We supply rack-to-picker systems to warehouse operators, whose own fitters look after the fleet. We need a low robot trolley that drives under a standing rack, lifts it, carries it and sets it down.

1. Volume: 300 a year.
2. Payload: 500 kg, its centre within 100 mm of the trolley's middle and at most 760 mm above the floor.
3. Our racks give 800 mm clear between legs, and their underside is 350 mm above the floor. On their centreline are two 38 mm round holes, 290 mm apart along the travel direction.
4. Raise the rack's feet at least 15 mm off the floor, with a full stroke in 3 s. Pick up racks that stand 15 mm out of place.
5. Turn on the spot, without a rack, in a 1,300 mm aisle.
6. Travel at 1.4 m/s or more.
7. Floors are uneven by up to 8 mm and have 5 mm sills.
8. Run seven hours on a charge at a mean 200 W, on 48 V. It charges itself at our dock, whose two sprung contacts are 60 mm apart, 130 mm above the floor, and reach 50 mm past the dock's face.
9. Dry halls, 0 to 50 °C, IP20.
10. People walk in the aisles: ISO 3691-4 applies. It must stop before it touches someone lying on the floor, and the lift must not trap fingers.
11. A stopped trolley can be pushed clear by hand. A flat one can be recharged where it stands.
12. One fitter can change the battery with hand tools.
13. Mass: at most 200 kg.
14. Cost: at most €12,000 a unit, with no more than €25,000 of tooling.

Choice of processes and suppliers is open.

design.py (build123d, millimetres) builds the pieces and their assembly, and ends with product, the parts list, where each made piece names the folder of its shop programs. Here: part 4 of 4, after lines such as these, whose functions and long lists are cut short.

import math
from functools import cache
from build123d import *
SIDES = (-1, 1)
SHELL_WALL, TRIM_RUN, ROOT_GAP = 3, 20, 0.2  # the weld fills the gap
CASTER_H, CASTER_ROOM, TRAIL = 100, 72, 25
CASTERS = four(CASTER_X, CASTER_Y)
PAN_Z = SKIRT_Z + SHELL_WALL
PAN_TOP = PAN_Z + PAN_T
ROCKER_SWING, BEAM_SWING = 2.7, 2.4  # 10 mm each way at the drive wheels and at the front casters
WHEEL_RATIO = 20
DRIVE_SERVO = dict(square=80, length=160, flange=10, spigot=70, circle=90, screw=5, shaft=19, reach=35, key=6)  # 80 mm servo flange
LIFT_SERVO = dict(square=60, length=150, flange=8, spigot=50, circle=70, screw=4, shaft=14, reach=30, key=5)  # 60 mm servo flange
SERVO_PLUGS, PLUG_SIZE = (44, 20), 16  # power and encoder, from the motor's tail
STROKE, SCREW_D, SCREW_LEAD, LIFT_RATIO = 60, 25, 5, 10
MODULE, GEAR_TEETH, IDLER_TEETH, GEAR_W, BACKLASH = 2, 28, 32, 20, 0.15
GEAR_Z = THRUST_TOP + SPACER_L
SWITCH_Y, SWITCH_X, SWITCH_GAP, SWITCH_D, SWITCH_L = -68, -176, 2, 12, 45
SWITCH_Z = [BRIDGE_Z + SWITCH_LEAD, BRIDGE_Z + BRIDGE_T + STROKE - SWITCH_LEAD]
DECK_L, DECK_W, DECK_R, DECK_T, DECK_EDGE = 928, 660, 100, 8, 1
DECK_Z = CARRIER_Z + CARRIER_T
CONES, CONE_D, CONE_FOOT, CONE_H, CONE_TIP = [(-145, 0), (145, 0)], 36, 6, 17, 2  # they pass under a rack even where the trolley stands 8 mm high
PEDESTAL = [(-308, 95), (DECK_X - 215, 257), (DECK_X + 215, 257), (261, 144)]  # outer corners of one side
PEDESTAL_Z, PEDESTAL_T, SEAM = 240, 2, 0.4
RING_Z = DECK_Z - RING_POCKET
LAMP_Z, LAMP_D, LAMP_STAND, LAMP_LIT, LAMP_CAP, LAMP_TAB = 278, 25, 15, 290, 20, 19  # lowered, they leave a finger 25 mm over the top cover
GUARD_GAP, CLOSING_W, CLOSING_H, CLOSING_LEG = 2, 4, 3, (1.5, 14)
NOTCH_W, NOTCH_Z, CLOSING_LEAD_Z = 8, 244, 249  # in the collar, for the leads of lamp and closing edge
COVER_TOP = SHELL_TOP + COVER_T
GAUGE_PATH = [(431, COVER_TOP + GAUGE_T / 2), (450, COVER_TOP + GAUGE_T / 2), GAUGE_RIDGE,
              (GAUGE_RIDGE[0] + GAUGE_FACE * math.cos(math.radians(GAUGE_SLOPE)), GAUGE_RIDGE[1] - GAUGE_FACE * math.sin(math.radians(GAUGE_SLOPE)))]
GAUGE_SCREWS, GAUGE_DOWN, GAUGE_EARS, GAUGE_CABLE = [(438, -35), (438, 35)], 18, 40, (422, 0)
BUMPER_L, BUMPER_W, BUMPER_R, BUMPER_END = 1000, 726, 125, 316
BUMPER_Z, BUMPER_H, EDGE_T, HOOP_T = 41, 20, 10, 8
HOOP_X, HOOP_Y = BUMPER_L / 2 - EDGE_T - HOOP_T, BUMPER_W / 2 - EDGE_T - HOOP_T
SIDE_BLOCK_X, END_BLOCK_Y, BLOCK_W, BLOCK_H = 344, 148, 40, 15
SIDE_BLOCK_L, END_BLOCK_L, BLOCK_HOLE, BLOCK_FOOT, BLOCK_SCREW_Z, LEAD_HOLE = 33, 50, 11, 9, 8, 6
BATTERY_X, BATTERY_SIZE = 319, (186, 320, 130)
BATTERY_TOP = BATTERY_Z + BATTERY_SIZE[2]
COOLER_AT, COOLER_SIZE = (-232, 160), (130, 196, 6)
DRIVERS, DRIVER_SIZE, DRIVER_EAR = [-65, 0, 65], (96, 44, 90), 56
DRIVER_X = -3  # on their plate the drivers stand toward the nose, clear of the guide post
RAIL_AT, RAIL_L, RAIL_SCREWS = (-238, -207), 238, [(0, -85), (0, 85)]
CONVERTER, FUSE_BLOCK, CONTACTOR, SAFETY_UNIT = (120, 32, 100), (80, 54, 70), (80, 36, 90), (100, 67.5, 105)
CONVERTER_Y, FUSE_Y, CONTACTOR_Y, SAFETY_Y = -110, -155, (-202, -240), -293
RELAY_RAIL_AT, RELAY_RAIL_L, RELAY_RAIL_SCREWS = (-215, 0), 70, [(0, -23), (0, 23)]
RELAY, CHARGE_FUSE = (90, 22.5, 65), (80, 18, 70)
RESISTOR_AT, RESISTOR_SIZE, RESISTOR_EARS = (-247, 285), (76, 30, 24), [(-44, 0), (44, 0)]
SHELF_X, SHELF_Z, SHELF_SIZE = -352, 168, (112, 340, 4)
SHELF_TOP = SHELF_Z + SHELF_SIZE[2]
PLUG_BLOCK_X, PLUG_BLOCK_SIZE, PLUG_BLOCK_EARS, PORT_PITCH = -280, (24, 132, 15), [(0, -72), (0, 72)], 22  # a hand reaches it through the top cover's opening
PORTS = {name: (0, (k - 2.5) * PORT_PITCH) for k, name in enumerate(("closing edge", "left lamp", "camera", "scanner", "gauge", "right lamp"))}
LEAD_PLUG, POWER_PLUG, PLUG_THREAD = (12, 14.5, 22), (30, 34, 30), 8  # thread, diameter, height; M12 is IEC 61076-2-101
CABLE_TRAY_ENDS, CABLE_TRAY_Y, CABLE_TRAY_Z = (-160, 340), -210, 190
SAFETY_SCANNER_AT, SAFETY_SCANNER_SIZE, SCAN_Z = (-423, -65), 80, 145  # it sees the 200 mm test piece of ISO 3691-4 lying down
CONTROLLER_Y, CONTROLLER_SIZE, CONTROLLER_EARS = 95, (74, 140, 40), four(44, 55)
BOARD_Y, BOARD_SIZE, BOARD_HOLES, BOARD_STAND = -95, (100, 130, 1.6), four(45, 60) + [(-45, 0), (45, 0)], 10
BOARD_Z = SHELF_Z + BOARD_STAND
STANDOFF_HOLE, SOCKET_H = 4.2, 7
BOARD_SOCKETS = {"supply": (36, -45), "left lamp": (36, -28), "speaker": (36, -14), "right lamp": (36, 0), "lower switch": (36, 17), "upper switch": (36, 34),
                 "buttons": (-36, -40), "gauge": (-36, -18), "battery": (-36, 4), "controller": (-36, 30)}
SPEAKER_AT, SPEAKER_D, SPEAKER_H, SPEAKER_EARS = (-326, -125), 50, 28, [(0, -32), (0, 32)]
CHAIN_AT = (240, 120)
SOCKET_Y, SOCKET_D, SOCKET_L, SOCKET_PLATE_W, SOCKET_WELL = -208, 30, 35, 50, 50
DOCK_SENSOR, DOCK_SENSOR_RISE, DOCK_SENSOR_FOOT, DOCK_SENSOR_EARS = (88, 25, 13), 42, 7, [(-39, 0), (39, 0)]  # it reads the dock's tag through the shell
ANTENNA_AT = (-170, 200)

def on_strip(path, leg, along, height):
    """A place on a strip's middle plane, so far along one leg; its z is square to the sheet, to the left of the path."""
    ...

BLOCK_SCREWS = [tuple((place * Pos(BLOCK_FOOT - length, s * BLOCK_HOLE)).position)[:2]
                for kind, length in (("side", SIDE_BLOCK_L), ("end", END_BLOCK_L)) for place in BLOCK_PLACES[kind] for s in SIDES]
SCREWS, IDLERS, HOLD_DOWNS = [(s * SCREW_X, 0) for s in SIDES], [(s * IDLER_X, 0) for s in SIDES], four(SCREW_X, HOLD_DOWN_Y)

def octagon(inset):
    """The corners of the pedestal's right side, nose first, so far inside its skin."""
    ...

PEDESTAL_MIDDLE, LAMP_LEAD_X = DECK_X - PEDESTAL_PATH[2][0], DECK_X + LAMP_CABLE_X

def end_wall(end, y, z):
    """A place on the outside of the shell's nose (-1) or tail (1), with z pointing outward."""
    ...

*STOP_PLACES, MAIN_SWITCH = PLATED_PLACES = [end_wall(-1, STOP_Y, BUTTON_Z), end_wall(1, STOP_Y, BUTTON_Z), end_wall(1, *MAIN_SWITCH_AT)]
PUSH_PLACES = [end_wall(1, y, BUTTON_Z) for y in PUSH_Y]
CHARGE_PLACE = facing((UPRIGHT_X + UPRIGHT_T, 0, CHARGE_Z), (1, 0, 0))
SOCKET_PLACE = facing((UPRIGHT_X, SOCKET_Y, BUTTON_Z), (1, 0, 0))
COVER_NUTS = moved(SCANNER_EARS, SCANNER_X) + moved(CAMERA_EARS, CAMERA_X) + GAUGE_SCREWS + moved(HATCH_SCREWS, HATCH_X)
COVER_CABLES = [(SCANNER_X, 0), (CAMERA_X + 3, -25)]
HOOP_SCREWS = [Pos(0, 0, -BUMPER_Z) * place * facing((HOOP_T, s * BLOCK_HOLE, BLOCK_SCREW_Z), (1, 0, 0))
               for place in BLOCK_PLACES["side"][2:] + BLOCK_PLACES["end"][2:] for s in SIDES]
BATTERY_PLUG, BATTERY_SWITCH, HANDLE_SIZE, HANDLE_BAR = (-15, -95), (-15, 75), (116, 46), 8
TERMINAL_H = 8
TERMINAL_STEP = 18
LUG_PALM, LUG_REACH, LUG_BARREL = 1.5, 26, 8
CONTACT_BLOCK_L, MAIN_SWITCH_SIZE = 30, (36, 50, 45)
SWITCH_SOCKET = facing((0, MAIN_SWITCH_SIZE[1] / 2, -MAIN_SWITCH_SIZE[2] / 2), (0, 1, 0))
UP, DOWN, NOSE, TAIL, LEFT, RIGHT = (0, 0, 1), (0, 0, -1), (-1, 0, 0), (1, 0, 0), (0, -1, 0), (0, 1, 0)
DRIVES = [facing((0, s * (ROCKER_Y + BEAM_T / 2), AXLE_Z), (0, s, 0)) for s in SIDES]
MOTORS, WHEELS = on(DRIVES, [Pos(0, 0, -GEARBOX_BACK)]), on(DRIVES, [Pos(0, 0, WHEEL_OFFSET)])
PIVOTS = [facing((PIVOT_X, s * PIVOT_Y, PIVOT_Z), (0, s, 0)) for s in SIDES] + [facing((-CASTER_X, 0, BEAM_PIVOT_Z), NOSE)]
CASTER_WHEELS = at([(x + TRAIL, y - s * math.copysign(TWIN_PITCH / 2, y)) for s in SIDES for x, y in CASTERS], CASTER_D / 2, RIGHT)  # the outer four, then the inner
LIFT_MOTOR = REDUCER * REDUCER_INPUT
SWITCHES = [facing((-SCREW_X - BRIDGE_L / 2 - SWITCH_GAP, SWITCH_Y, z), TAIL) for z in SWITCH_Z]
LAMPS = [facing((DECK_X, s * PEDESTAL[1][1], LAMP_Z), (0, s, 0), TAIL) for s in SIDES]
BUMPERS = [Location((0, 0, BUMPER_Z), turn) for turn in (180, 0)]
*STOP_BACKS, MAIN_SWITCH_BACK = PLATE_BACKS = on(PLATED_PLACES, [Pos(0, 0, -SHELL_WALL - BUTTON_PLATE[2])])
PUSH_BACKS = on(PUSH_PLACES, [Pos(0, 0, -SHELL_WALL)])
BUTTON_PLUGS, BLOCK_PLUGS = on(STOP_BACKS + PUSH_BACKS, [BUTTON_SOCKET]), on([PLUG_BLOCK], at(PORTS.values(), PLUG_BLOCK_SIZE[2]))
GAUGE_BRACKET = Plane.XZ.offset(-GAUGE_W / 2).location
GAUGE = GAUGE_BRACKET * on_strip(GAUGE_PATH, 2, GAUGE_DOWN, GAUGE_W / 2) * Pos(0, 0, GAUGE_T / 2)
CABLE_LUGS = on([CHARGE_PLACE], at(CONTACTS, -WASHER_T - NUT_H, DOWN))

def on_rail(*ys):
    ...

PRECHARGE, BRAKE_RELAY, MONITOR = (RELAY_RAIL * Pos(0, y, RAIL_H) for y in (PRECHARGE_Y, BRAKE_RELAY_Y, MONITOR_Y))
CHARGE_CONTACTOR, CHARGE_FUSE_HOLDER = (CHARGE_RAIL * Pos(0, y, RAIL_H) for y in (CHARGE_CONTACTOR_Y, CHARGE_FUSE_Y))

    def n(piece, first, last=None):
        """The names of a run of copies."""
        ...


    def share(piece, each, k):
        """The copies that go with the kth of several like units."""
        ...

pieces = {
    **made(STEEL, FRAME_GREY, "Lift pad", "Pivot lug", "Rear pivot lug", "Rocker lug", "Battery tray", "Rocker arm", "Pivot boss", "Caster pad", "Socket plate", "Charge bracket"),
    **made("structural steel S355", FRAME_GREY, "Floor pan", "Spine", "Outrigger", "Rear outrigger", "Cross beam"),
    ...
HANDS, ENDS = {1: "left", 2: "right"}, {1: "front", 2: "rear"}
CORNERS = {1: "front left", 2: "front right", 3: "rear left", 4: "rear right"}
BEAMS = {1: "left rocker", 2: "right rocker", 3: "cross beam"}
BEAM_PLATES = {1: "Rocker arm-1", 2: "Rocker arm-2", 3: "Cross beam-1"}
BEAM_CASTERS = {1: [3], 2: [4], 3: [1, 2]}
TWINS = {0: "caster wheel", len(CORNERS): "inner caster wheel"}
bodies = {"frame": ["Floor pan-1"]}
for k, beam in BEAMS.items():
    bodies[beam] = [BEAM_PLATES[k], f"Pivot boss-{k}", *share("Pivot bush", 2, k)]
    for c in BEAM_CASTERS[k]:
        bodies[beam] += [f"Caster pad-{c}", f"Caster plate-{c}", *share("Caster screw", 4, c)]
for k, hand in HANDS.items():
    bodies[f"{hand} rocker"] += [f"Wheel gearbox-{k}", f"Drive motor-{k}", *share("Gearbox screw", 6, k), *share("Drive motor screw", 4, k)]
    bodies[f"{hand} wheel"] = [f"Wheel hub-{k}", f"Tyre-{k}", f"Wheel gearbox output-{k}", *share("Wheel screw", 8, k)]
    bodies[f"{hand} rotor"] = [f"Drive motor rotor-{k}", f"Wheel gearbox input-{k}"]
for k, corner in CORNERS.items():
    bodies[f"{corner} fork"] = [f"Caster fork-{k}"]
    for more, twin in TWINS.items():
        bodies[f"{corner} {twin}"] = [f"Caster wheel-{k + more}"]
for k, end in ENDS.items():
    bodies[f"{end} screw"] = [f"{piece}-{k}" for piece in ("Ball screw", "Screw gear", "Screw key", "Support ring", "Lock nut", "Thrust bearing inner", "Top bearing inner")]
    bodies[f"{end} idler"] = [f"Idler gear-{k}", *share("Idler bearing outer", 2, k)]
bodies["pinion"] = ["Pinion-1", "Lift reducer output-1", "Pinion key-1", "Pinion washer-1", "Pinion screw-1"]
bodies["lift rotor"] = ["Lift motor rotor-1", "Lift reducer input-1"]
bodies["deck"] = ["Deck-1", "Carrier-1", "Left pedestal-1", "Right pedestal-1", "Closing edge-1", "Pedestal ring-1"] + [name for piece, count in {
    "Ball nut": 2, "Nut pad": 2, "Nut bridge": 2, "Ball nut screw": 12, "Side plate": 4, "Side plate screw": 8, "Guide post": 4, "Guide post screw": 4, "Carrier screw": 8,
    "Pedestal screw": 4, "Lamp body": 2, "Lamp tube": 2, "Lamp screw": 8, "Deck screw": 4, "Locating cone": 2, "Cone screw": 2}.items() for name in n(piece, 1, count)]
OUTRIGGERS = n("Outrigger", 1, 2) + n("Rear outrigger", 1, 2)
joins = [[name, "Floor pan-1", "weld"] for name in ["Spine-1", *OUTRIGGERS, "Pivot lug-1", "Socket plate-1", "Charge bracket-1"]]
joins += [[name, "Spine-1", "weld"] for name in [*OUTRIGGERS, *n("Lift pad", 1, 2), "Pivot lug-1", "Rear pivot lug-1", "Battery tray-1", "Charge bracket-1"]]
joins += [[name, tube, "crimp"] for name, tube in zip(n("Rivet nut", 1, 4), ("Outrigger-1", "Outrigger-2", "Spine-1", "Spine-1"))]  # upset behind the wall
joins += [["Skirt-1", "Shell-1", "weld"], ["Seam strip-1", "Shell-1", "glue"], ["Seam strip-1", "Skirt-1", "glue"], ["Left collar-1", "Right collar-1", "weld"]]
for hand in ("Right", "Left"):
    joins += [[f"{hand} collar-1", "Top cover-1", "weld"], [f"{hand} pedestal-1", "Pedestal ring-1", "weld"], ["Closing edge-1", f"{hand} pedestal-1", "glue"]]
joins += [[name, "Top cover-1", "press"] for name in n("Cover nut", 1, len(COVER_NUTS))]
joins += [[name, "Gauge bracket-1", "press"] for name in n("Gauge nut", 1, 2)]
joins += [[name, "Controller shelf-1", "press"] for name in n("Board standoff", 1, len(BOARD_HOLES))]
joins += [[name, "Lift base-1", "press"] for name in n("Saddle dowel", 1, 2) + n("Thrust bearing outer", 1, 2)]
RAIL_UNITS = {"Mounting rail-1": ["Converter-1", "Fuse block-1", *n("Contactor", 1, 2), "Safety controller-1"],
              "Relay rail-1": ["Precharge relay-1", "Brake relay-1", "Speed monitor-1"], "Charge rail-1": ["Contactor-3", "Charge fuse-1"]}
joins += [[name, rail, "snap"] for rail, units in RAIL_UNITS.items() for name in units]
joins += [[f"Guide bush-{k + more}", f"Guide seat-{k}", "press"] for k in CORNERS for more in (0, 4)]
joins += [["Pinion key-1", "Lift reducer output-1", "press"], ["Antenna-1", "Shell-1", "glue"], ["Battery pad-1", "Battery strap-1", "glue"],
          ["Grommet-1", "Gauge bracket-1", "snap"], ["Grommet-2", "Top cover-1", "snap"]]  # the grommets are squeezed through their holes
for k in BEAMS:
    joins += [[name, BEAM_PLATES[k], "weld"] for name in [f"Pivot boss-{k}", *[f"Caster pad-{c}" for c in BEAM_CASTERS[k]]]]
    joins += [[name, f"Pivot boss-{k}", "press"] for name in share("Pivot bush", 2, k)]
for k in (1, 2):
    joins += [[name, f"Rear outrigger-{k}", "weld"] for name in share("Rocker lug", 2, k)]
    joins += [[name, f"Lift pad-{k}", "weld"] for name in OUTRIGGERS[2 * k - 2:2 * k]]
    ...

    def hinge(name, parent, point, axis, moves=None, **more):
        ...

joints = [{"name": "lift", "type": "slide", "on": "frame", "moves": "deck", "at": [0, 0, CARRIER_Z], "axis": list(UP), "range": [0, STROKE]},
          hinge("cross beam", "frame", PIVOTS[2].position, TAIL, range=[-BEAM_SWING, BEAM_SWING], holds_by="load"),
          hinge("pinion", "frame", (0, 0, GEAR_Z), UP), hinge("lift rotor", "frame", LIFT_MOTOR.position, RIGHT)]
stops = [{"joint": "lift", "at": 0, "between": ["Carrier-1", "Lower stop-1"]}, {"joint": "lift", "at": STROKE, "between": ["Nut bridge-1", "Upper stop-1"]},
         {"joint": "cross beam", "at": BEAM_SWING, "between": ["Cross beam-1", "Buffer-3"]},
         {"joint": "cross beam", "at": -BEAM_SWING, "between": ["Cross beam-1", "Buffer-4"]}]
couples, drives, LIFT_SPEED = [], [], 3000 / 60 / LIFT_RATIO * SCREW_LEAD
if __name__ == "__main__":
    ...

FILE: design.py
    for k, hand in HANDS.items():
        rocker, wheel, rotor = f"{hand} rocker", f"{hand} wheel", f"{hand} rotor"
        joints += [hinge(rocker, "frame", PIVOTS[k - 1].position, RIGHT, range=[-ROCKER_SWING, ROCKER_SWING], holds_by="load"),
                   hinge(wheel, rocker, WHEELS[k - 1].position, RIGHT), hinge(rotor, rocker, MOTORS[k - 1].position, RIGHT)]
        stops += [{"joint": rocker, "at": -ROCKER_SWING, "between": [BEAM_PLATES[k], f"Toe stop-{k}"]},
                  {"joint": rocker, "at": ROCKER_SWING, "between": [BEAM_PLATES[k], f"Buffer-{k}"]}]
        # The ring gear carries the wheel, so the rotor turns against it.
        couples += [{"follows": rotor, "drive": wheel, "ratio": -WHEEL_RATIO, "between": [f"Wheel gearbox input-{k}", f"Wheel gearbox output-{k}"], "unit": True}]
        drives += [{"joint": wheel, "by": [f"Drive motor-{k}", f"Drive motor rotor-{k}"], "rated": 43, "peak": 86, "speed": 3000 * 6 / WHEEL_RATIO, "brake": True}]
    for beam, casters in BEAM_CASTERS.items():
        for c in casters:
            x, y = CASTERS[c - 1]
            joints += [hinge(f"{CORNERS[c]} swivel", BEAMS[beam], (x, y, CASTER_H - 10), UP, f"{CORNERS[c]} fork"),
                       *[hinge(f"{CORNERS[c]} {twin}", f"{CORNERS[c]} fork", CASTER_WHEELS[c + more - 1].position, RIGHT) for more, twin in TWINS.items()]]
    for k, end in ENDS.items():
        joints += [hinge(f"{end} screw", "frame", (*SCREWS[k - 1], GEAR_Z), UP), hinge(f"{end} idler", "frame", (*IDLERS[k - 1], GEAR_Z), UP)]
        couples += [{"follows": f"{end} screw", "drive": "lift", "ratio": -360 / SCREW_LEAD, "between": [f"Ball screw-{k}", f"Ball nut-{k}"], "unit": True},
                    {"follows": f"{end} idler", "drive": f"{end} screw", "ratio": -GEAR_TEETH / IDLER_TEETH, "between": [f"Idler gear-{k}", f"Screw gear-{k}"]}]
    # The pinion drives the rear idler just as it does the front one; only one of the two meshes is listed
    couples += [{"follows": "pinion", "drive": "front idler", "ratio": -IDLER_TEETH / GEAR_TEETH, "between": ["Pinion-1", "Idler gear-1"]},
                {"follows": "lift rotor", "drive": "pinion", "ratio": LIFT_RATIO, "between": ["Lift reducer input-1", "Lift reducer output-1"], "unit": True}]
    # 1.27 N m at 81% give 12.9 kN. The driver's limit of 12 A is 14.6 kN, which the reducer, the thrust bearings and the stops all bear.
    drives += [{"joint": "lift", "by": ["Lift motor-1", "Lift motor rotor-1"], "rated": 12900, "peak": 14600, "speed": LIFT_SPEED, "brake": True}]

    def put(names, way=UP, travel=60, **more):
        return {"put": [names] if isinstance(names, str) else names, "from": [round(v, 4) for v in way], "travel": travel, **more}

    def group(name, first, *steps):
        return {"group": name, "steps": [{"put": [first] if isinstance(first, str) else first}, *steps]}

    def out_of(place, way=1):
        return tuple(place.z_axis.direction * way)

    def beam_steps(k):
        """A rocker or the cross beam: welded, bushed and fitted with its casters and drive on the bench."""
        steps = [put(f"Pivot boss-{k}", out_of(PIVOTS[k - 1])), put([f"Caster pad-{c}" for c in BEAM_CASTERS[k]], DOWN)]
        steps += [put(name, out_of(PIVOTS[k - 1], s), 30) for name, s in zip(share("Pivot bush", 2, k), SIDES)]
        for c in BEAM_CASTERS[k]:
            steps += [put([f"Caster plate-{c}", f"Caster fork-{c}", *[f"Caster wheel-{c + more}" for more in TWINS]], DOWN), put(share("Caster screw", 4, c), DOWN, 100)]
        if k in HANDS:
            outward, inward = out_of(DRIVES[k - 1]), out_of(DRIVES[k - 1], -1)
            steps += [put([f"Wheel gearbox{part}-{k}" for part in ("", " output", " input")], outward), put(share("Gearbox screw", 6, k), inward),
                      put([f"Drive motor-{k}", f"Drive motor rotor-{k}"], inward), put(share("Drive motor screw", 4, k), inward, 170),
                      group(f"wheel {k}", f"Wheel hub-{k}", put(f"Tyre-{k}", outward, in_place="poured")),  # pressed and cured on the hub
                      put(f"@wheel {k}", outward), put(share("Wheel screw", 8, k), outward)]
        return [group(BEAMS[k], BEAM_PLATES[k], *steps), put(f"@{BEAMS[k]}", UP, 200), put(f"Pivot pin-{k}", out_of(PIVOTS[k - 1]), 90),
                put(f"Pin keeper-{k}"), put(share("Keeper screw", 2, k), out_of(PIVOTS[k - 1]), 25)]

    def screw_steps(k):
        """An idler and a ball screw with all that rides on it."""
        bearings = [put([f"Idler bearing inner-{b}", f"Idler bearing outer-{b}"], DOWN, 25) for b in (2 * k, 2 * k - 1)]
        return [put([f"Thrust bearing inner-{k}", f"Thrust bearing outer-{k}"]), put(f"Bearing cap-{k}"), put(share("Bearing cap screw", 4, k)),
                group(f"idler {k}", f"Idler gear-{k}", *bearings), put(f"@idler {k}"), put(f"Idler washer-{k}"), put(f"Idler screw-{k}"),
                group(f"screw {k}", [f"Ball screw-{k}", f"Ball nut-{k}"], put(f"Nut pad-{k}", UP, 120), put(f"Nut bridge-{k}", UP, 120), put(share("Ball nut screw", 6, k), DOWN),
                      put(share("Side plate", 2, k)), put(share("Side plate screw", 4, k), DOWN),
                      put(f"Screw key-{k}", TAIL), put(f"Screw gear-{k}", DOWN), put(f"Support ring-{k}", DOWN)),
                put(f"@screw {k}"), put(f"Lock nut-{k}", DOWN)]

    def plug_step(name, place, end):
        """Brought in behind the shell's nose (-1) or tail (1), and pushed down on its socket."""
        return {"put": [name], "path": [[round(v, 3) for v in out_of(place, PLUG_THREAD + 2)], [-70 * end, 0, 0], [0, 0, 150]]}

    def device_steps(k, outer, inner):
        """A stop button or the main switch, clamped through the shell's wall and its plate."""
        place = PLATED_PLACES[k - 1]
        return [put(outer, out_of(place)), put(f"Button plate-{k}", out_of(place, -1)), put(inner, out_of(place, -1))]

    def lamp_steps(k):
        return [put([f"Lamp body-{k}", f"Lamp tube-{k}"], out_of(LAMPS[k - 1])), put(share("Lamp screw", 4, k), out_of(LAMPS[k - 1]))]

    def bumper_steps(k):
        way = (SIDES[k - 1], 0, 0)
        return [put(f"Bumper hoop-{k}", way, 200), *[put(name, out_of(BUMPERS[k - 1] * place)) for name, place in zip(share("Hoop screw", 8, k), HOOP_SCREWS)],
                put(f"Lead bush-{k}", way), put(f"Safety edge-{k}", way, 200)]

    order = [
        {"put": ["Floor pan-1"]}, put("Spine-1"), put(OUTRIGGERS), put(n("Lift pad", 1, 2)), put(["Pivot lug-1", "Rear pivot lug-1", *n("Rocker lug", 1, 4)]),
        put(["Socket plate-1", "Charge bracket-1"]), put("Battery tray-1"),
        put(n("Rivet nut", 1, 4)), put(n("Toe stop", 1, 2) + n("Buffer", 1, 4)), *beam_steps(1), *beam_steps(2), *beam_steps(3),
        put("Earthing screw-1", DOWN), put("Speaker-1"), put(n("Speaker screw", 1, 2)),
        put("Cooling plate-1", UP, 150), put(n("Cooling plate screw", 1, 4)), put(n("Servo driver", 1, 3), UP, 150), put(n("Driver screw", 1, 6), UP, 150),
        put("Braking resistor-1"), put(n("Resistor screw", 1, 2)), put(list(RAIL_UNITS)), put(n("Rail screw", 1, 6)), put(sum(RAIL_UNITS.values(), []), UP, 150),
        put("Scanner stand-1"), put(["Safety scanner-1", "Safety scanner window-1"], UP, 100), put(n("Stand screw", 1, 2), DOWN),
        put("Charging socket-1", TAIL), put("Socket nut-1", NOSE, 40),
        put(n("Tray post", 1, 2), UP, 160), put(n("Tray post screw", 1, 2), DOWN), put("Cable tray-1"), put(n("Cable tray screw", 1, 2)),
        group("lift", "Lift base-1", put(n("Saddle dowel", 1, 2)), put(n("Idler stud", 1, 2)), *screw_steps(1), *screw_steps(2),
              group("gear head", "Motor saddle-1", put(["Lift reducer-1", "Lift reducer output-1", "Lift reducer input-1"]), put(n("Reducer screw", 1, 4), DOWN),
                    put("Pinion key-1", TAIL, 40), put("Pinion-1", DOWN), put("Pinion washer-1", DOWN), put("Pinion screw-1", DOWN)),
              put("@gear head", UP, 200), put(n("Saddle screw", 1, 4), UP, 160),
              put(["Lift motor-1", "Lift motor rotor-1"], RIGHT), put(n("Lift motor screw", 1, 4), RIGHT, 160),
              put(n("Lift pillar", 1, 4)), put(n("Pillar foot screw", 1, 4), DOWN),
              put("Switch bracket-1", NOSE), put(n("Switch bracket screw", 1, 2), UP, 30),
              put(n("Switch nut", 3, 4), LEFT, 40), put(n("Limit switch", 1, 2), NOSE), put(n("Switch nut", 1, 2), NOSE),
              *[put([f"Top bearing inner-{k}", f"Top bearing outer-{k}"]) for k in ENDS],
              group("top plate", "Lift top plate-1", put(n("Guide seat", 1, 4), UP, 120), put(n("Guide bush", 1, 4), DOWN), put(n("Guide bush", 5, 8)),
                    put(n("Guide seat screw", 1, 16)), put(n("Lower stop", 1, 4)), put(n("Upper stop", 1, 4), DOWN)),
              put("@top plate", UP, 120), put(n("Pillar top screw", 1, 4))),
        put("@lift", UP, 200), put(n("Lift base screw", 1, 4), UP, 220),
        # The posts' screws are tightened last, with the posts in their bushes.
        group("carrier", "Carrier-1", put(n("Guide post", 1, 4), DOWN), put(n("Guide post screw", 1, 4))), put("@carrier", UP, 200), put(n("Carrier screw", 1, 8)),
        put(n("Shelf post", 1, 4), UP, 200), put(n("Shell post", 1, 8), UP, 260), put(n("Post screw", 1, 12), DOWN),
        group("shelf", "Controller shelf-1", put(n("Board standoff", 1, len(BOARD_HOLES)), DOWN)), put("@shelf", UP, 150), put(n("Shelf screw", 1, 4), UP, 100),
        put("IO board-1"), put(n("Board screw", 1, len(BOARD_HOLES))), put("Navigation controller-1"), put(n("Controller screw", 1, 4)),
        put("Plug block-1"), put(n("Plug block screw", 1, 2)),
        put(["Side block-1", "Side block-3"], LEFT), put(["Side block-2", "Side block-4"], RIGHT), put(n("End block", 1, 2), NOSE), put(n("End block", 3, 4), TAIL),
        put(n("Block screw", 1, len(BLOCK_SCREWS)), UP, 200), *bumper_steps(1), *bumper_steps(2),
        put("Charge block-1", TAIL), put(n("Charge block screw", 1, 2), TAIL), put(n("Charge contact", 1, 2), TAIL), put(n("Contact washer", 1, 2), NOSE, 30),
        put(n("Contact nut", 1, 2), NOSE, 30), put(n("Cable lug", 1, 2), NOSE, 30), put(n("Contact nut", 3, 4), NOSE, 30),
        put("Dock sensor-1", TAIL), put(n("Dock sensor screw", 1, 2), TAIL),
        group("body", "Shell-1", put("Seam strip-1", DOWN), put("Skirt-1", DOWN), put("Antenna-1", out_of(end_wall(-1, *ANTENNA_AT), -1)),
              put(n("Push button", 1, 3), out_of(PUSH_PLACES[0])), put(n("Button contacts", 1, 3), out_of(PUSH_PLACES[0], -1)),
              *device_steps(1, "Stop button-1", "Stop contacts-1"), *device_steps(2, "Stop button-2", "Stop contacts-2"), *device_steps(3, "Main switch knob-1", "Main switch-1")),
        put("@body", UP, 280), plug_step("Power plug-1", MAIN_SWITCH_BACK * SWITCH_SOCKET, 1),
        *[plug_step(f"Lead plug-{k}", place, -1 if k == 1 else 1) for k, place in enumerate(BUTTON_PLUGS, 1)],
        put("Battery-1", UP, 220), group("strap", "Battery strap-1", put("Battery pad-1", DOWN, 150)), put("@strap", UP, 220), put(n("Strap screw", 1, 2), UP, 220),
        group("cover", "Top cover-1", put("Left collar-1"), put("Right collar-1"),
              put(n("Cover nut", 1, len(COVER_NUTS)), DOWN),
              put(["Scanner foot-1", "Laser scanner-1", "Scanner window-1"]), put(n("Scanner screw", 1, 2)), put("Obstacle camera-1"), put(n("Camera screw", 1, 2)),
              group("bracket", "Gauge bracket-1", put(n("Gauge nut", 1, 2), out_of(GAUGE, -1), 20), put("Grommet-1", out_of(GAUGE_BRACKET * on_strip(GAUGE_PATH, 1, 0, 0)), 20)),
              put("Grommet-2"), put("@bracket"), put(n("Gauge bracket screw", 1, 2)), put("Battery gauge-1", out_of(GAUGE)), put(n("Gauge screw", 1, 2), out_of(GAUGE)),
              put("Hatch-1"), put(n("Hatch screw", 1, 4))),
        put("@cover", UP, 100), put(n("Cover screw", 1, 8)),
        group("pedestal", "Pedestal ring-1", put(["Left pedestal-1", "Right pedestal-1"], DOWN, 90), put("Closing edge-1", DOWN), *lamp_steps(1), *lamp_steps(2)),
        put("@pedestal", UP, 100), put(n("Pedestal screw", 1, 4)), put(n("Lead plug", len(BUTTON_PLUGS) + 1, len(BUTTON_PLUGS) + len(PORTS)), UP, 130),
        group("deck plate", "Deck-1", put(n("Locating cone", 1, 2)), put(n("Cone screw", 1, 2), DOWN)),
        put("@deck plate", UP, 120), put(n("Deck screw", 1, 4)),
    ]

    def cable(d, colour, *corners, start="frame", carried=1):
        """Straight runs between the corners, with bends of 3.2 diameters' radius; the body start carries so many of the first corners."""
        points = [Vector(c) for c in corners]
        ways = [(b - a).normalized() for a, b in zip(points, points[1:])]
        through = [[start, points[0], ways[0]]]
        for k, (corner, before, after) in enumerate(zip(points[1:], ways, ways[1:]), 1):
            reach, body = 3.2 * d * math.tan(math.radians(before.get_angle(after)) / 2), start if k < carried else "frame"
            through += [[body, corner - before * reach, before], [body, corner + after * reach, after]]
        through += [["frame", points[-1], ways[-1]]]
        return {"d": d, "finish": f"{colour} rubber", "through": [[body, [round(v, 1) for v in p], [round(v, 3) for v in w]] for body, p, w in through]}

    def arch(a, b, z, *between):
        """Up from one terminal to the height z, across, and down to the other."""
        return [a, (*a[:2], z), *[(*p, z) for p in between], (*b[:2], z), b]

    def step(place, unit, end, aside=0):
        """On the front (-1) or rear (1) step of a unit on a rail."""
        return tuple((place * Pos(end * (unit[0] - TERMINAL_STEP) / 2, aside, unit[2] - TERMINAL_STEP)).position)

    def terminal(unit, y, end, aside=0):
        return step(*on_rail(y), unit, end, aside)

    def top(place, unit, along, aside=0):
        """On the top of a unit on a rail."""
        return tuple((place * Pos(along, aside, unit[2])).position)

    def safety(along, aside):
        """On the safety controller's top, or beyond it on one of its steps."""
        x, y, z = top(*on_rail(SAFETY_Y), SAFETY_UNIT, along, aside)
        return x, y, z - TERMINAL_STEP * (abs(along) > SAFETY_UNIT[0] / 2 - TERMINAL_STEP)

    def driver(k, along, row):
        """On a driver's power (-8) or signal (10) terminals."""
        return COOLER_AT[0] + DRIVER_X + along, COOLER_AT[1] + DRIVERS[k] + row, PAN_TOP + COOLER_SIZE[2] + DRIVER_SIZE[2] + TERMINAL_H

    def socket(name):
        x, y = BOARD_SOCKETS[name]
        return SHELF_X + x, BOARD_Y + y, BOARD_Z + BOARD_SIZE[2] + SOCKET_H

    def port(along):
        return SHELF_X + along, CONTROLLER_Y - CONTROLLER_SIZE[1] / 2 - 10, SHELF_TOP + 19

    def plug(motor, servo, k, side):
        """On the face of a motor's power (0) or encoder (1) plug."""
        return tuple((motor * Pos(side * (PLUG_SIZE / 2 + 4), servo["square"] / 2 + PLUG_SIZE / 2 - 1, SERVO_PLUGS[k] - servo["length"])).position)

    def battery(along, aside):
        """On a side of the battery's plug."""
        return BATTERY_X + BATTERY_PLUG[0] + along, BATTERY_PLUG[1] + aside, PACK

    def behind(place, depth, aside=0, up=0):
        return tuple((place * Pos(aside, up, -depth)).position)

    def out_back(place, depth, run, aside=0, up=0):
        """Straight out of the back of a socket."""
        return [behind(place, depth + more, aside, up) for more in (0, run)]

    def down_to(point, z):
        return [(*point[:2], z), point]

    def up_from(point, z):
        return [point, (*point[:2], z)]

    def out_top(place, run, up=0):
        """Straight out of a lead's plug."""
        return [behind(place, -LEAD_PLUG[2] - more, 0, up) for more in (0, run)]

    def out_under(place, aside=0):
        """Down out of a button's contacts."""
        return [behind(place, CONTACT_BLOCK_L - 7, aside, -up) for up in (15, 25)]

    def lane(k):
        """One of the cable tray's seven lanes, counted from its inner wall."""
        return CABLE_TRAY_Y + (3 - k) * 6.4

    def tray(k, z, start=CABLE_TRAY_ENDS[1] + 10, end=CABLE_TRAY_ENDS[0] - 12):
        """Forward through the cable tray."""
        return [(start, lane(k), z), (end, lane(k), z)]

    def to_safety(k, z, start=CABLE_TRAY_ENDS[1] + 10):
        """Through one of the tray's three outer lanes to the safety controller."""
        end = safety(41 + (k - 5) * 5.5, -15 if z == LOWER else -28)
        return [*tray(k, z, start, end[0]), *down_to(end, z)]

    def gate(z):
        """Behind the battery, and between its corner and the shell's post."""
        return [(419, -158, z), (398, -183, z)]

    def trunk(across, run):
        """Out of the plug block's left end."""
        return [(PLUG_BLOCK_X + across, -PLUG_BLOCK_SIZE[1] / 2 - more, SHELF_TOP + 10) for more in (0, run)]

    def into_block(name, z):
        return down_to(out_top(BLOCK_PLUGS[list(PORTS).index(name)], 0)[0], z)

    def pedestal_lead(name, side, inset, start_inset, z):
        """Through the collar's notch, forward under the pedestal's ring, and down to its plug in a bow that lasts for the whole stroke."""
        nose, shoulder = ((x, side * y, RING_Z - 2.5) for x, y in octagon(inset)[:2])
        y, bow = PORTS[name][1], PLUG_BLOCK_X + 60
        return cable(3, "grey", (LAMP_LEAD_X, side * (PEDESTAL[1][1] - start_inset), z), (LAMP_LEAD_X, shoulder[1], z), (LAMP_LEAD_X - 50, *shoulder[1:]), shoulder, nose,
                     (nose[0], y, nose[2]), (bow, y, 280), (bow, y, 232), *into_block(name, 232), start="deck", carried=6)

    PACK, UNDER_COVER = BATTERY_TOP + 6.5, COVER_TOP - 13.2  # runs over the battery, and from the cover's sensors
    LOWER, UPPER = CABLE_TRAY_Z + 8, CABLE_TRAY_Z + 16  # the tray's two layers
    RELEASE, RESET, POWER = PUSH_BACKS
    FRONT_STOP_PLUG, REAR_STOP_PLUG, RELEASE_PLUG, RESET_PLUG, POWER_BUTTON_PLUG = BUTTON_PLUGS
    switch_out, switch_in = ([behind(MAIN_SWITCH_BACK * SWITCH_SOCKET, -z, POWER_PLUG[1] / 2 + run) for run in (0, 25)] for z in (13, 23))
    fuse_in, fuse_out = ([terminal(FUSE_BLOCK, FUSE_Y, end, aside) for aside in (-18, -2, 20)] for end in (1, -1))
    poles = [[terminal(CONTACTOR, y, end) for end in SIDES] for y in CONTACTOR_Y]
    lugs = [tuple((lug * Pos(0, -LUG_REACH, LUG_BARREL / 2)).position) for lug in CABLE_LUGS]

    left_power, left_encoder, right_power, right_encoder = (plug(MOTORS[k], DRIVE_SERVO, j, SIDES[k]) for k in (0, 1) for j in (0, 1))
    lift_power, lift_encoder = (tuple((LIFT_MOTOR * Pos(0, LIFT_SERVO["square"] / 2 + PLUG_SIZE, z - LIFT_SERVO["length"])).position) for z in SERVO_PLUGS)
    EDGE_LEAD_Z, SWITCH_TAIL = PAN_TOP + BLOCK_SCREW_Z, SWITCHES[0].position.X - SWITCH_L

    # Rails
    #   48 V pack:   battery (30 Ah, 60 A for 10 s) -> main switch -> fuse block, 10 mm2; minus goes straight to the fuse block's bar.
    #   Charge:      contacts -> contactor 3 -> 40 A fuse -> the battery's charge port, 54.6 V 30 A, 10 mm2. The safety controller closes
    #                contactor 3 only while the dock sensor reads the dock's tag and the wheels stand still; at all other times the contacts are dead.
    #                The charging socket feeds the same fuse past contactor 3, so a portable charger wakes and fills a flat pack wherever it stands.
    #   48 V drives: 50 A fuse -> contactor 1 -> contactor 2 -> driver 1, 10 mm2, and on to drivers 2 and 3, 2 x 6 mm2; minus returns to the bar.
    #                The precharge relay bridges contactor 2 through 22 ohm (2.5 A) for half a second before it closes.
    #                Driver 3's chopper turns what the battery can't take back into the braking resistor (1.5 kW at 55 V).
    #   24 V, 5 A:   6 A fuse -> converter -> safety controller and IO board, 106 W in all. The latching power button switches the converter.
    #                The board passes 24 V on to the navigation controller and the gauge; the safety controller to both scanners, the dock sensor,
    #                the speed monitor, the brake relay and the drivers' logic, which so keeps its encoder counts and CAN through every stop.
    #   24 V brakes: brake relay -> each driver's brake output -> brake. The release button feeds the two wheel brakes through the relay's
    #                diode terminals, past relay and drivers, so that a stopped robot can be pushed clear; it never frees the lift's brake.
    #                Two pilot contacts of the charging socket bring it 24 V from a charger or a hand-held pack when the battery is dead.
    #   5 V, 0.4 A:  from the navigation controller to the camera.
    # Loads and inputs
    #   Right drive motor: driver 1. Left drive motor: driver 2. Lift motor: driver 3. Peak phase currents 40 A, 40 A and 12 A; the drivers
    #   are set to draw 60 A at most in all. Each motor has a power cable (three phases and the brake's pair) and an encoder cable.
    #   The drivers hang on the controller's CAN cable, and on a control cable (logic supply, both safe torque off channels, stop, brake feeds).
    #   Two stop buttons, two safety edges, the safety scanner and the upper scanner's zone outputs: safety controller. On any of them the drivers
    #   ramp down at 0.8 m/s2, and at standstill, or after 2.2 s at most, it cuts their torque and drops the brake relay (stop category 1,
    #   EN 60204-1); on a stop button it opens contactors 1 and 2 as well. Each contactor's coil cable brings back its mirror contact, and a welded
    #   one bars the reset. On the closing edge the lift's driver stops it at its current limit and holds it; its torque is cut only once its brake
    #   has closed (stop category 1), since the ball screws don't lock themselves. The socket's other two pilots bar all travel.
    #   The speed monitor reads both wheel drivers' encoder outputs. By it the safety controller sets the safety scanner's field (2 m at 1.57 m/s,
    #   from which the robot stops in 1.7 m), watches the ramps, and trips if the robot backs at more than 0.05 m/s.
    #   The reset button goes straight to the safety controller, whose cable to the navigation controller carries only its state.
    #   Lamps and sounder: the board's switched outputs. Lift switches, and a second contact of each push button: the board's inputs.
    #   Upper scanner's data, camera and antenna: navigation controller. Battery protection and gauge: CAN, through the board. There is no fan.
    #   All leads of the pedestal and the top cover plug into the plug block, and all leads of the body into its buttons and its switch.
    # The scanners look ahead only, so the robot turns on the spot, and backs only onto its dock, at 0.05 m/s: it then stops within 3 mm.
    # Other plugs are drawn as part of their sockets, and the ties that hold the cables to tray, posts, ring and cover are left out
    cables = [
        cable(6, "red", battery(20, -13), (428, BATTERY_PLUG[1] - 13, PACK), (428, -50, 206), (428, 35, 206), *switch_in[::-1]),
        cable(6, "red", *switch_out, (428, 35, 190), (428, -125, 190), (414, -166, 192), *tray(1, LOWER, 384, -188), *down_to(fuse_in[0], LOWER)),
        cable(6, "black", battery(-9, -25), (battery(-9, 0)[0], lane(0), PACK), *tray(0, UPPER, 240, -178), *down_to(fuse_in[1], UPPER)),
        cable(6, "red", lugs[0], (*lugs[0][:2], 178), (428, -69, 178), (428, -72, 133), (428, -155, 133), (404, -176, 133), (232, -176, 133), (200, -135, 200),
              *down_to(step(CHARGE_CONTACTOR, CONTACTOR, -1), 200)),
        cable(6, "red", *arch(step(CHARGE_CONTACTOR, CONTACTOR, 1), step(CHARGE_FUSE_HOLDER, CHARGE_FUSE, -1, 4), 200)),
        cable(6, "red", *up_from(step(CHARGE_FUSE_HOLDER, CHARGE_FUSE, 1), PACK), (250, BATTERY_PLUG[1] + 13, PACK), battery(-20, 13)),
        cable(6, "black", lugs[1], (*lugs[1][:2], PACK), (lugs[1][0], -15, PACK), (370, BATTERY_PLUG[1] + 13, PACK), battery(20, 13)),
        cable(6, "red", *out_back(SOCKET_PLACE, SOCKET_L, 12, 7, -7), (365, -188, 132), (330, -176, 125), (214, -176, 125), (209, -150, 172),
              *down_to(step(CHARGE_FUSE_HOLDER, CHARGE_FUSE, -1, -4), 172)),
        cable(6, "black", *out_back(SOCKET_PLACE, SOCKET_L, 35, -7, -7), (325, -176, 141), (250, -176, 141), (250, -176, PACK), (250, BATTERY_PLUG[1] - 13, PACK), battery(-20, -13)),
        cable(6, "red", *arch(fuse_out[1], poles[0][0], 160)),
        cable(5.5, "red", *arch(poles[0][1], poles[1][1], 160)),
        cable(6, "red", *arch(poles[1][0], driver(0, -37, -8), 181, (-260, -200), (-260, 60))),
        cable(6, "black", *arch(fuse_out[2], driver(0, -29, -8), 172, (-253, -95), (-253, 45))),
        cable(9, "orange", *arch(driver(0, -18, -8), driver(1, -30, -8), 190)),
        cable(9, "orange", *arch(driver(1, -18, -8), driver(2, -30, -8), 190)),
        cable(3, "red", *arch(terminal(CONTACTOR, CONTACTOR_Y[0], 1, 12), step(PRECHARGE, RELAY, 1), 179, (-198, -172), (-198, -50))),
        cable(3, "red", *arch(step(PRECHARGE, RELAY, -1), driver(0, -43, -8), 162, (-277, 60))),
        cable(5, "black", *arch((RESISTOR_AT[0] + 20, RESISTOR_AT[1], PAN_TOP + RESISTOR_SIZE[2]), driver(2, 5, -8), 180)),
        cable(4, "black", *arch(fuse_in[2], terminal(CONVERTER, CONVERTER_Y, 1, 4), 160)),
        cable(4, "black", *arch(terminal(CONVERTER, CONVERTER_Y, -1, 8), socket("supply"), 201)),
        cable(4, "black", *arch(terminal(CONVERTER, CONVERTER_Y, -1, -8), safety(-46, 28), 172)),

        cable(9, "orange", right_power, (-70, 120, 147), (-125, 116, 195), (-165, 108, 195), *down_to(driver(0, 30, -8), 195), start="right rocker"),
        cable(6, "green", right_encoder, (-60, 96, 147), (-110, 98, 178), (-160, 98, 178), *down_to(driver(0, 22, 10), 178), start="right rocker"),
        cable(9, "orange", left_power, (-70, -120, 147), (-125, -112, 203), (-226, -108, 203), *down_to(driver(1, 6, -8), 203), start="left rocker"),
        cable(6, "green", left_encoder, (-60, -96, 147), (-125, -97, 193), (-238, -97, 193), *down_to(driver(1, -6, 10), 193), start="left rocker"),
        cable(8, "orange", lift_power, (-80, lift_power[1], lift_power[2]), (-80, 217, 217), *down_to(driver(2, 28, -8), 217)),
        cable(6, "green", lift_encoder, (-68, lift_encoder[1], lift_encoder[2]), (-68, 232, 196), *down_to(driver(2, 38, 10), 196)),
        cable(4, "purple", port(26), (port(26)[0], 0, port(0)[2]), (-299, 0, port(0)[2]), (-299, 70, port(0)[2]), *down_to(driver(0, -42, 10), port(0)[2])),
        cable(4, "purple", *arch(driver(0, -36, 10), driver(1, -42, 10), 172)),
        cable(4, "purple", *arch(driver(1, -36, 10), driver(2, -42, 10), 172)),

        cable(4, "yellow", *arch(safety(10, 23), driver(0, 14, 10), 185, (-228, 60))),
        cable(4, "grey", *arch(top(BRAKE_RELAY, RELAY, -18), driver(0, -4, 10), 174)),
        *[cable(5, "yellow", *arch(driver(k, 8, 10), driver(k + 1, 15, 10), 170)) for k in (0, 1)],
        *[cable(d, colour, *arch(safety(along + RELAY_RAIL_AT[0] - RAIL_AT[0], 23), top(unit, RELAY, along), 185))
          for d, colour, unit, along in ((3, "grey", PRECHARGE, 2), (4, "grey", BRAKE_RELAY, -3), (4, "yellow", MONITOR, -8))],
        *[cable(3, "green", *arch(top(MONITOR, RELAY, -25, aside), driver(k, -11, 10), z)) for k, aside, z in ((0, 6, 172), (1, -6, 178))],
        *[cable(4, "grey", *arch(safety(along, 23), top(*on_rail(y), CONTACTOR, along), 176)) for along, y in zip((0, -8), CONTACTOR_Y)],
        cable(4, "grey", *up_from(top(CHARGE_CONTACTOR, CONTACTOR, 0, 12), 219), (200, -125, 219), (200, lane(6), 219), *to_safety(6, UPPER, 150)),
        cable(4, "yellow", *out_top(FRONT_STOP_PLUG, 21), (-406, 190, 216), (-406, -215, 216), (-350, SAFETY_Y - 10, 216), *down_to(safety(-41, -10), 216)),
        cable(4, "yellow", *out_top(REAR_STOP_PLUG, 18), (440, 155, 212), (440, 155, 106), (424, 110, 106), (424, -45, 106), (419, -100, 176), *gate(176), (376, lane(6), 178), *to_safety(6, LOWER)),
        cable(3.5, "yellow", (-HOOP_X - HOOP_T, -END_BLOCK_Y, EDGE_LEAD_Z), (-418, -END_BLOCK_Y, EDGE_LEAD_Z), (-418, -END_BLOCK_Y, 150), (-402, -215, 178), (-345, SAFETY_Y - 19, 178),
              *down_to(safety(-41, -19), 178)),
        cable(3.5, "yellow", (HOOP_X + HOOP_T, -END_BLOCK_Y, EDGE_LEAD_Z), (420, -END_BLOCK_Y, EDGE_LEAD_Z), (420, -END_BLOCK_Y, 145), *gate(168), (370, lane(5), 170), *to_safety(5, LOWER)),
        cable(4, "yellow", *[(SAFETY_SCANNER_AT[0] - 22, SAFETY_SCANNER_AT[1] - SAFETY_SCANNER_SIZE / 2 - run, 100) for run in (0, 55)], (-415, -180, 130), (-412, -215, 186),
              (-350, SAFETY_Y - 28, 186), *down_to(safety(-41, -28), 186)),
        cable(3, "yellow", *up_from(behind(CHARGE_PLACE, -4, -40, DOCK_SENSOR_RISE + DOCK_SENSOR[1] / 2), 198), (419, -55, 198), (419, -110, 183), *gate(183), (382, lane(5), 186), *to_safety(5, UPPER)),
        cable(3, "yellow", *out_back(SOCKET_PLACE, SOCKET_L, 10, -8, 8), *to_safety(4, LOWER, 398)),
        cable(3, "yellow", *out_top(RESET_PLUG, 21, 2.5), (442, lane(4), 216), *to_safety(4, UPPER)),
        cable(3, "yellow", *trunk(4.5, 70), (-277, -180, 190), *down_to(safety(-41, 16), 190)),
        cable(4, "yellow", *trunk(9, 40), (-270, -150, 195), *down_to(safety(-36, 6), 195)),
        cable(4, "yellow", *up_from(safety(-46, 3), 219), (port(2)[0], -230, 219), (port(2)[0], -55, 219), (port(2)[0], -22, port(0)[2]), port(2)),

        cable(4, "blue", *up_from((*COVER_CABLES[0], COVER_TOP), UNDER_COVER), *into_block("scanner", UNDER_COVER)),
        cable(4, "blue", *up_from((*COVER_CABLES[1], COVER_TOP), UNDER_COVER), *into_block("camera", UNDER_COVER)),
        *[cable(4, "blue", (PLUG_BLOCK_X - PLUG_BLOCK_SIZE[0] / 2, y, SHELF_TOP + 9), (port(along)[0], y, port(0)[2]), port(along)) for along, y in ((18, -8), (10, -15))],
        cable(3, "black", behind(end_wall(-1, *ANTENNA_AT), SHELL_WALL + 4), (-435, ANTENNA_AT[0], 198), (-435, -40, 198), (port(-24)[0], -12, port(0)[2]), port(-24)),
        cable(5, "purple", *up_from(socket("controller"), 208), (port(-8)[0], -40, 208), (port(-8)[0], -8, port(0)[2]), port(-8)),
        cable(3, "purple", behind(GAUGE, 0), behind(GAUGE, 7.1), (448, 0, 250), (*GAUGE_CABLE, 250), (*GAUGE_CABLE, 222), (422, 40, 222), (422, 150, 229), (330, 248, 229), (-216, 248, 229), (-305, 85, 229),
              (-305, 55, 229), *into_block("gauge", 229)),
        cable(3, "purple", *trunk(0, 47), (PLUG_BLOCK_X, socket("gauge")[1], 214), *down_to(socket("gauge"), 214)),

        pedestal_lead("left lamp", -1, 16, 0, LAMP_Z), pedestal_lead("right lamp", 1, 16, 0, LAMP_Z),
        pedestal_lead("closing edge", -1, 19.5, PEDESTAL_T + CLOSING_LEG[0], CLOSING_LEAD_Z),
        cable(3, "grey", *trunk(-4.5, 57), (PLUG_BLOCK_X - 4.5, socket("left lamp")[1], 209), *down_to(socket("left lamp"), 209)),
        cable(3, "grey", *trunk(-9, 22), (PLUG_BLOCK_X - 9, -88, 205), *down_to(socket("right lamp"), 205)),
        cable(3.5, "grey", (SWITCH_TAIL, SWITCH_Y, SWITCH_Z[0]), (-246, SWITCH_Y, SWITCH_Z[0]), (-246, socket("lower switch")[1], 203), *down_to(socket("lower switch"), 203)),
        cable(3.5, "grey", (SWITCH_TAIL, SWITCH_Y, SWITCH_Z[1]), (-225, SWITCH_Y, SWITCH_Z[1]), (-290, SWITCH_Y, 214), *down_to(socket("upper switch"), 214)),
        cable(3, "grey", *up_from((*SPEAKER_AT, PAN_TOP + SPEAKER_H), 150), (-332, -178, 150), (-332, -178, 198), (-332, -130, 198), *down_to(socket("speaker"), 198)),
        cable(3, "purple", battery(6, -25), (battery(6, 0)[0], lane(3), PACK), *tray(3, UPPER, 260), (-230, lane(3), 210), (-340, lane(3), 210), *down_to(socket("battery"), 210)),
        cable(3, "grey", *out_top(RESET_PLUG, 21, -2.5), (436, lane(3), 216), *tray(3, LOWER), (-230, lane(3), 203), (-370, lane(3), 203), *down_to(socket("buttons"), 203)),
        *[cable(3, "grey", *out_under(place), *out_under(RESET, aside)[::-1]) for place, aside in ((RELEASE, 6), (POWER, -6))],
        cable(3, "grey", *out_top(POWER_BUTTON_PLUG, 13), (440, lane(0), 208), *tray(0, LOWER, end=-177), (-196, -165, LOWER), *down_to(terminal(CONVERTER, CONVERTER_Y, 1, -12), LOWER)),
        cable(3, "grey", *out_top(RELEASE_PLUG, 27), (439, lane(1), 222), *tray(1, UPPER), (-214, lane(1), 217), (-214, -6, 217), *down_to(step(BRAKE_RELAY, RELAY, 1, -6), 217)),
        cable(3, "grey", *out_back(SOCKET_PLACE, SOCKET_L, 10, 4, 8), *tray(2, UPPER, 398), (-219, lane(2), 217), (-219, 6, 217), *down_to(step(BRAKE_RELAY, RELAY, 1, 6), 217)),
        {**cable(4, "grey", (*CHAIN_AT, PAN_Z - 3), (*CHAIN_AT, 2), (CHAIN_AT[0] + 40, CHAIN_AT[1], 2)), "finish": "zinc steel"},  # the earthing chain, drawn without its links
    ]

    product = {
        "name": "Lifting AGV transport trolley (warehouse mobile robot)",
        "yearly": 300,
        "pieces": pieces,
        "bodies": bodies,
        "joins": joins,
        "joints": joints,
        "stops": stops,
        "couples": couples,
        "drives": drives,
        "rolls": {"along": list(NOSE), "wheels": [[f"{hand} wheel", f"Tyre-{k}"] for k, hand in HANDS.items()]
                  + [[f"{corner} {twin}", f"Caster wheel-{k + more}"] for more, twin in TWINS.items() for k, corner in CORNERS.items()]},
        # The load's centre lies within 100 mm of the deck's middle, and 760 above the floor at most.
        "tools": [{"on": "Deck-1", "at": [0, 0, DECK_Z + DECK_T], "payload_kg": 500}],
        "carries": [{"on": ["Deck-1"], "newtons": 4900}],
        "cables": cables,
        "order": order,
        "show": [{"move": {"roll": 400}, "seconds": 1.2}, {"light": True, "seconds": 0.2}, {"move": {"lift": STROKE}, "seconds": STROKE / LIFT_SPEED, "steady": True},
                 {"move": {"roll": 800}, "seconds": 1.2}, {"move": {"lift": 0}, "seconds": STROKE / LIFT_SPEED, "steady": True}],
        "spec": {"size": [BUMPER_L, BUMPER_W, DECK_Z + DECK_T + CONE_H], "grams": 150000, "volts": 48, "watts": 200, "run_hours": 7, "ip": 20, "celsius": [0, 50]},
    }
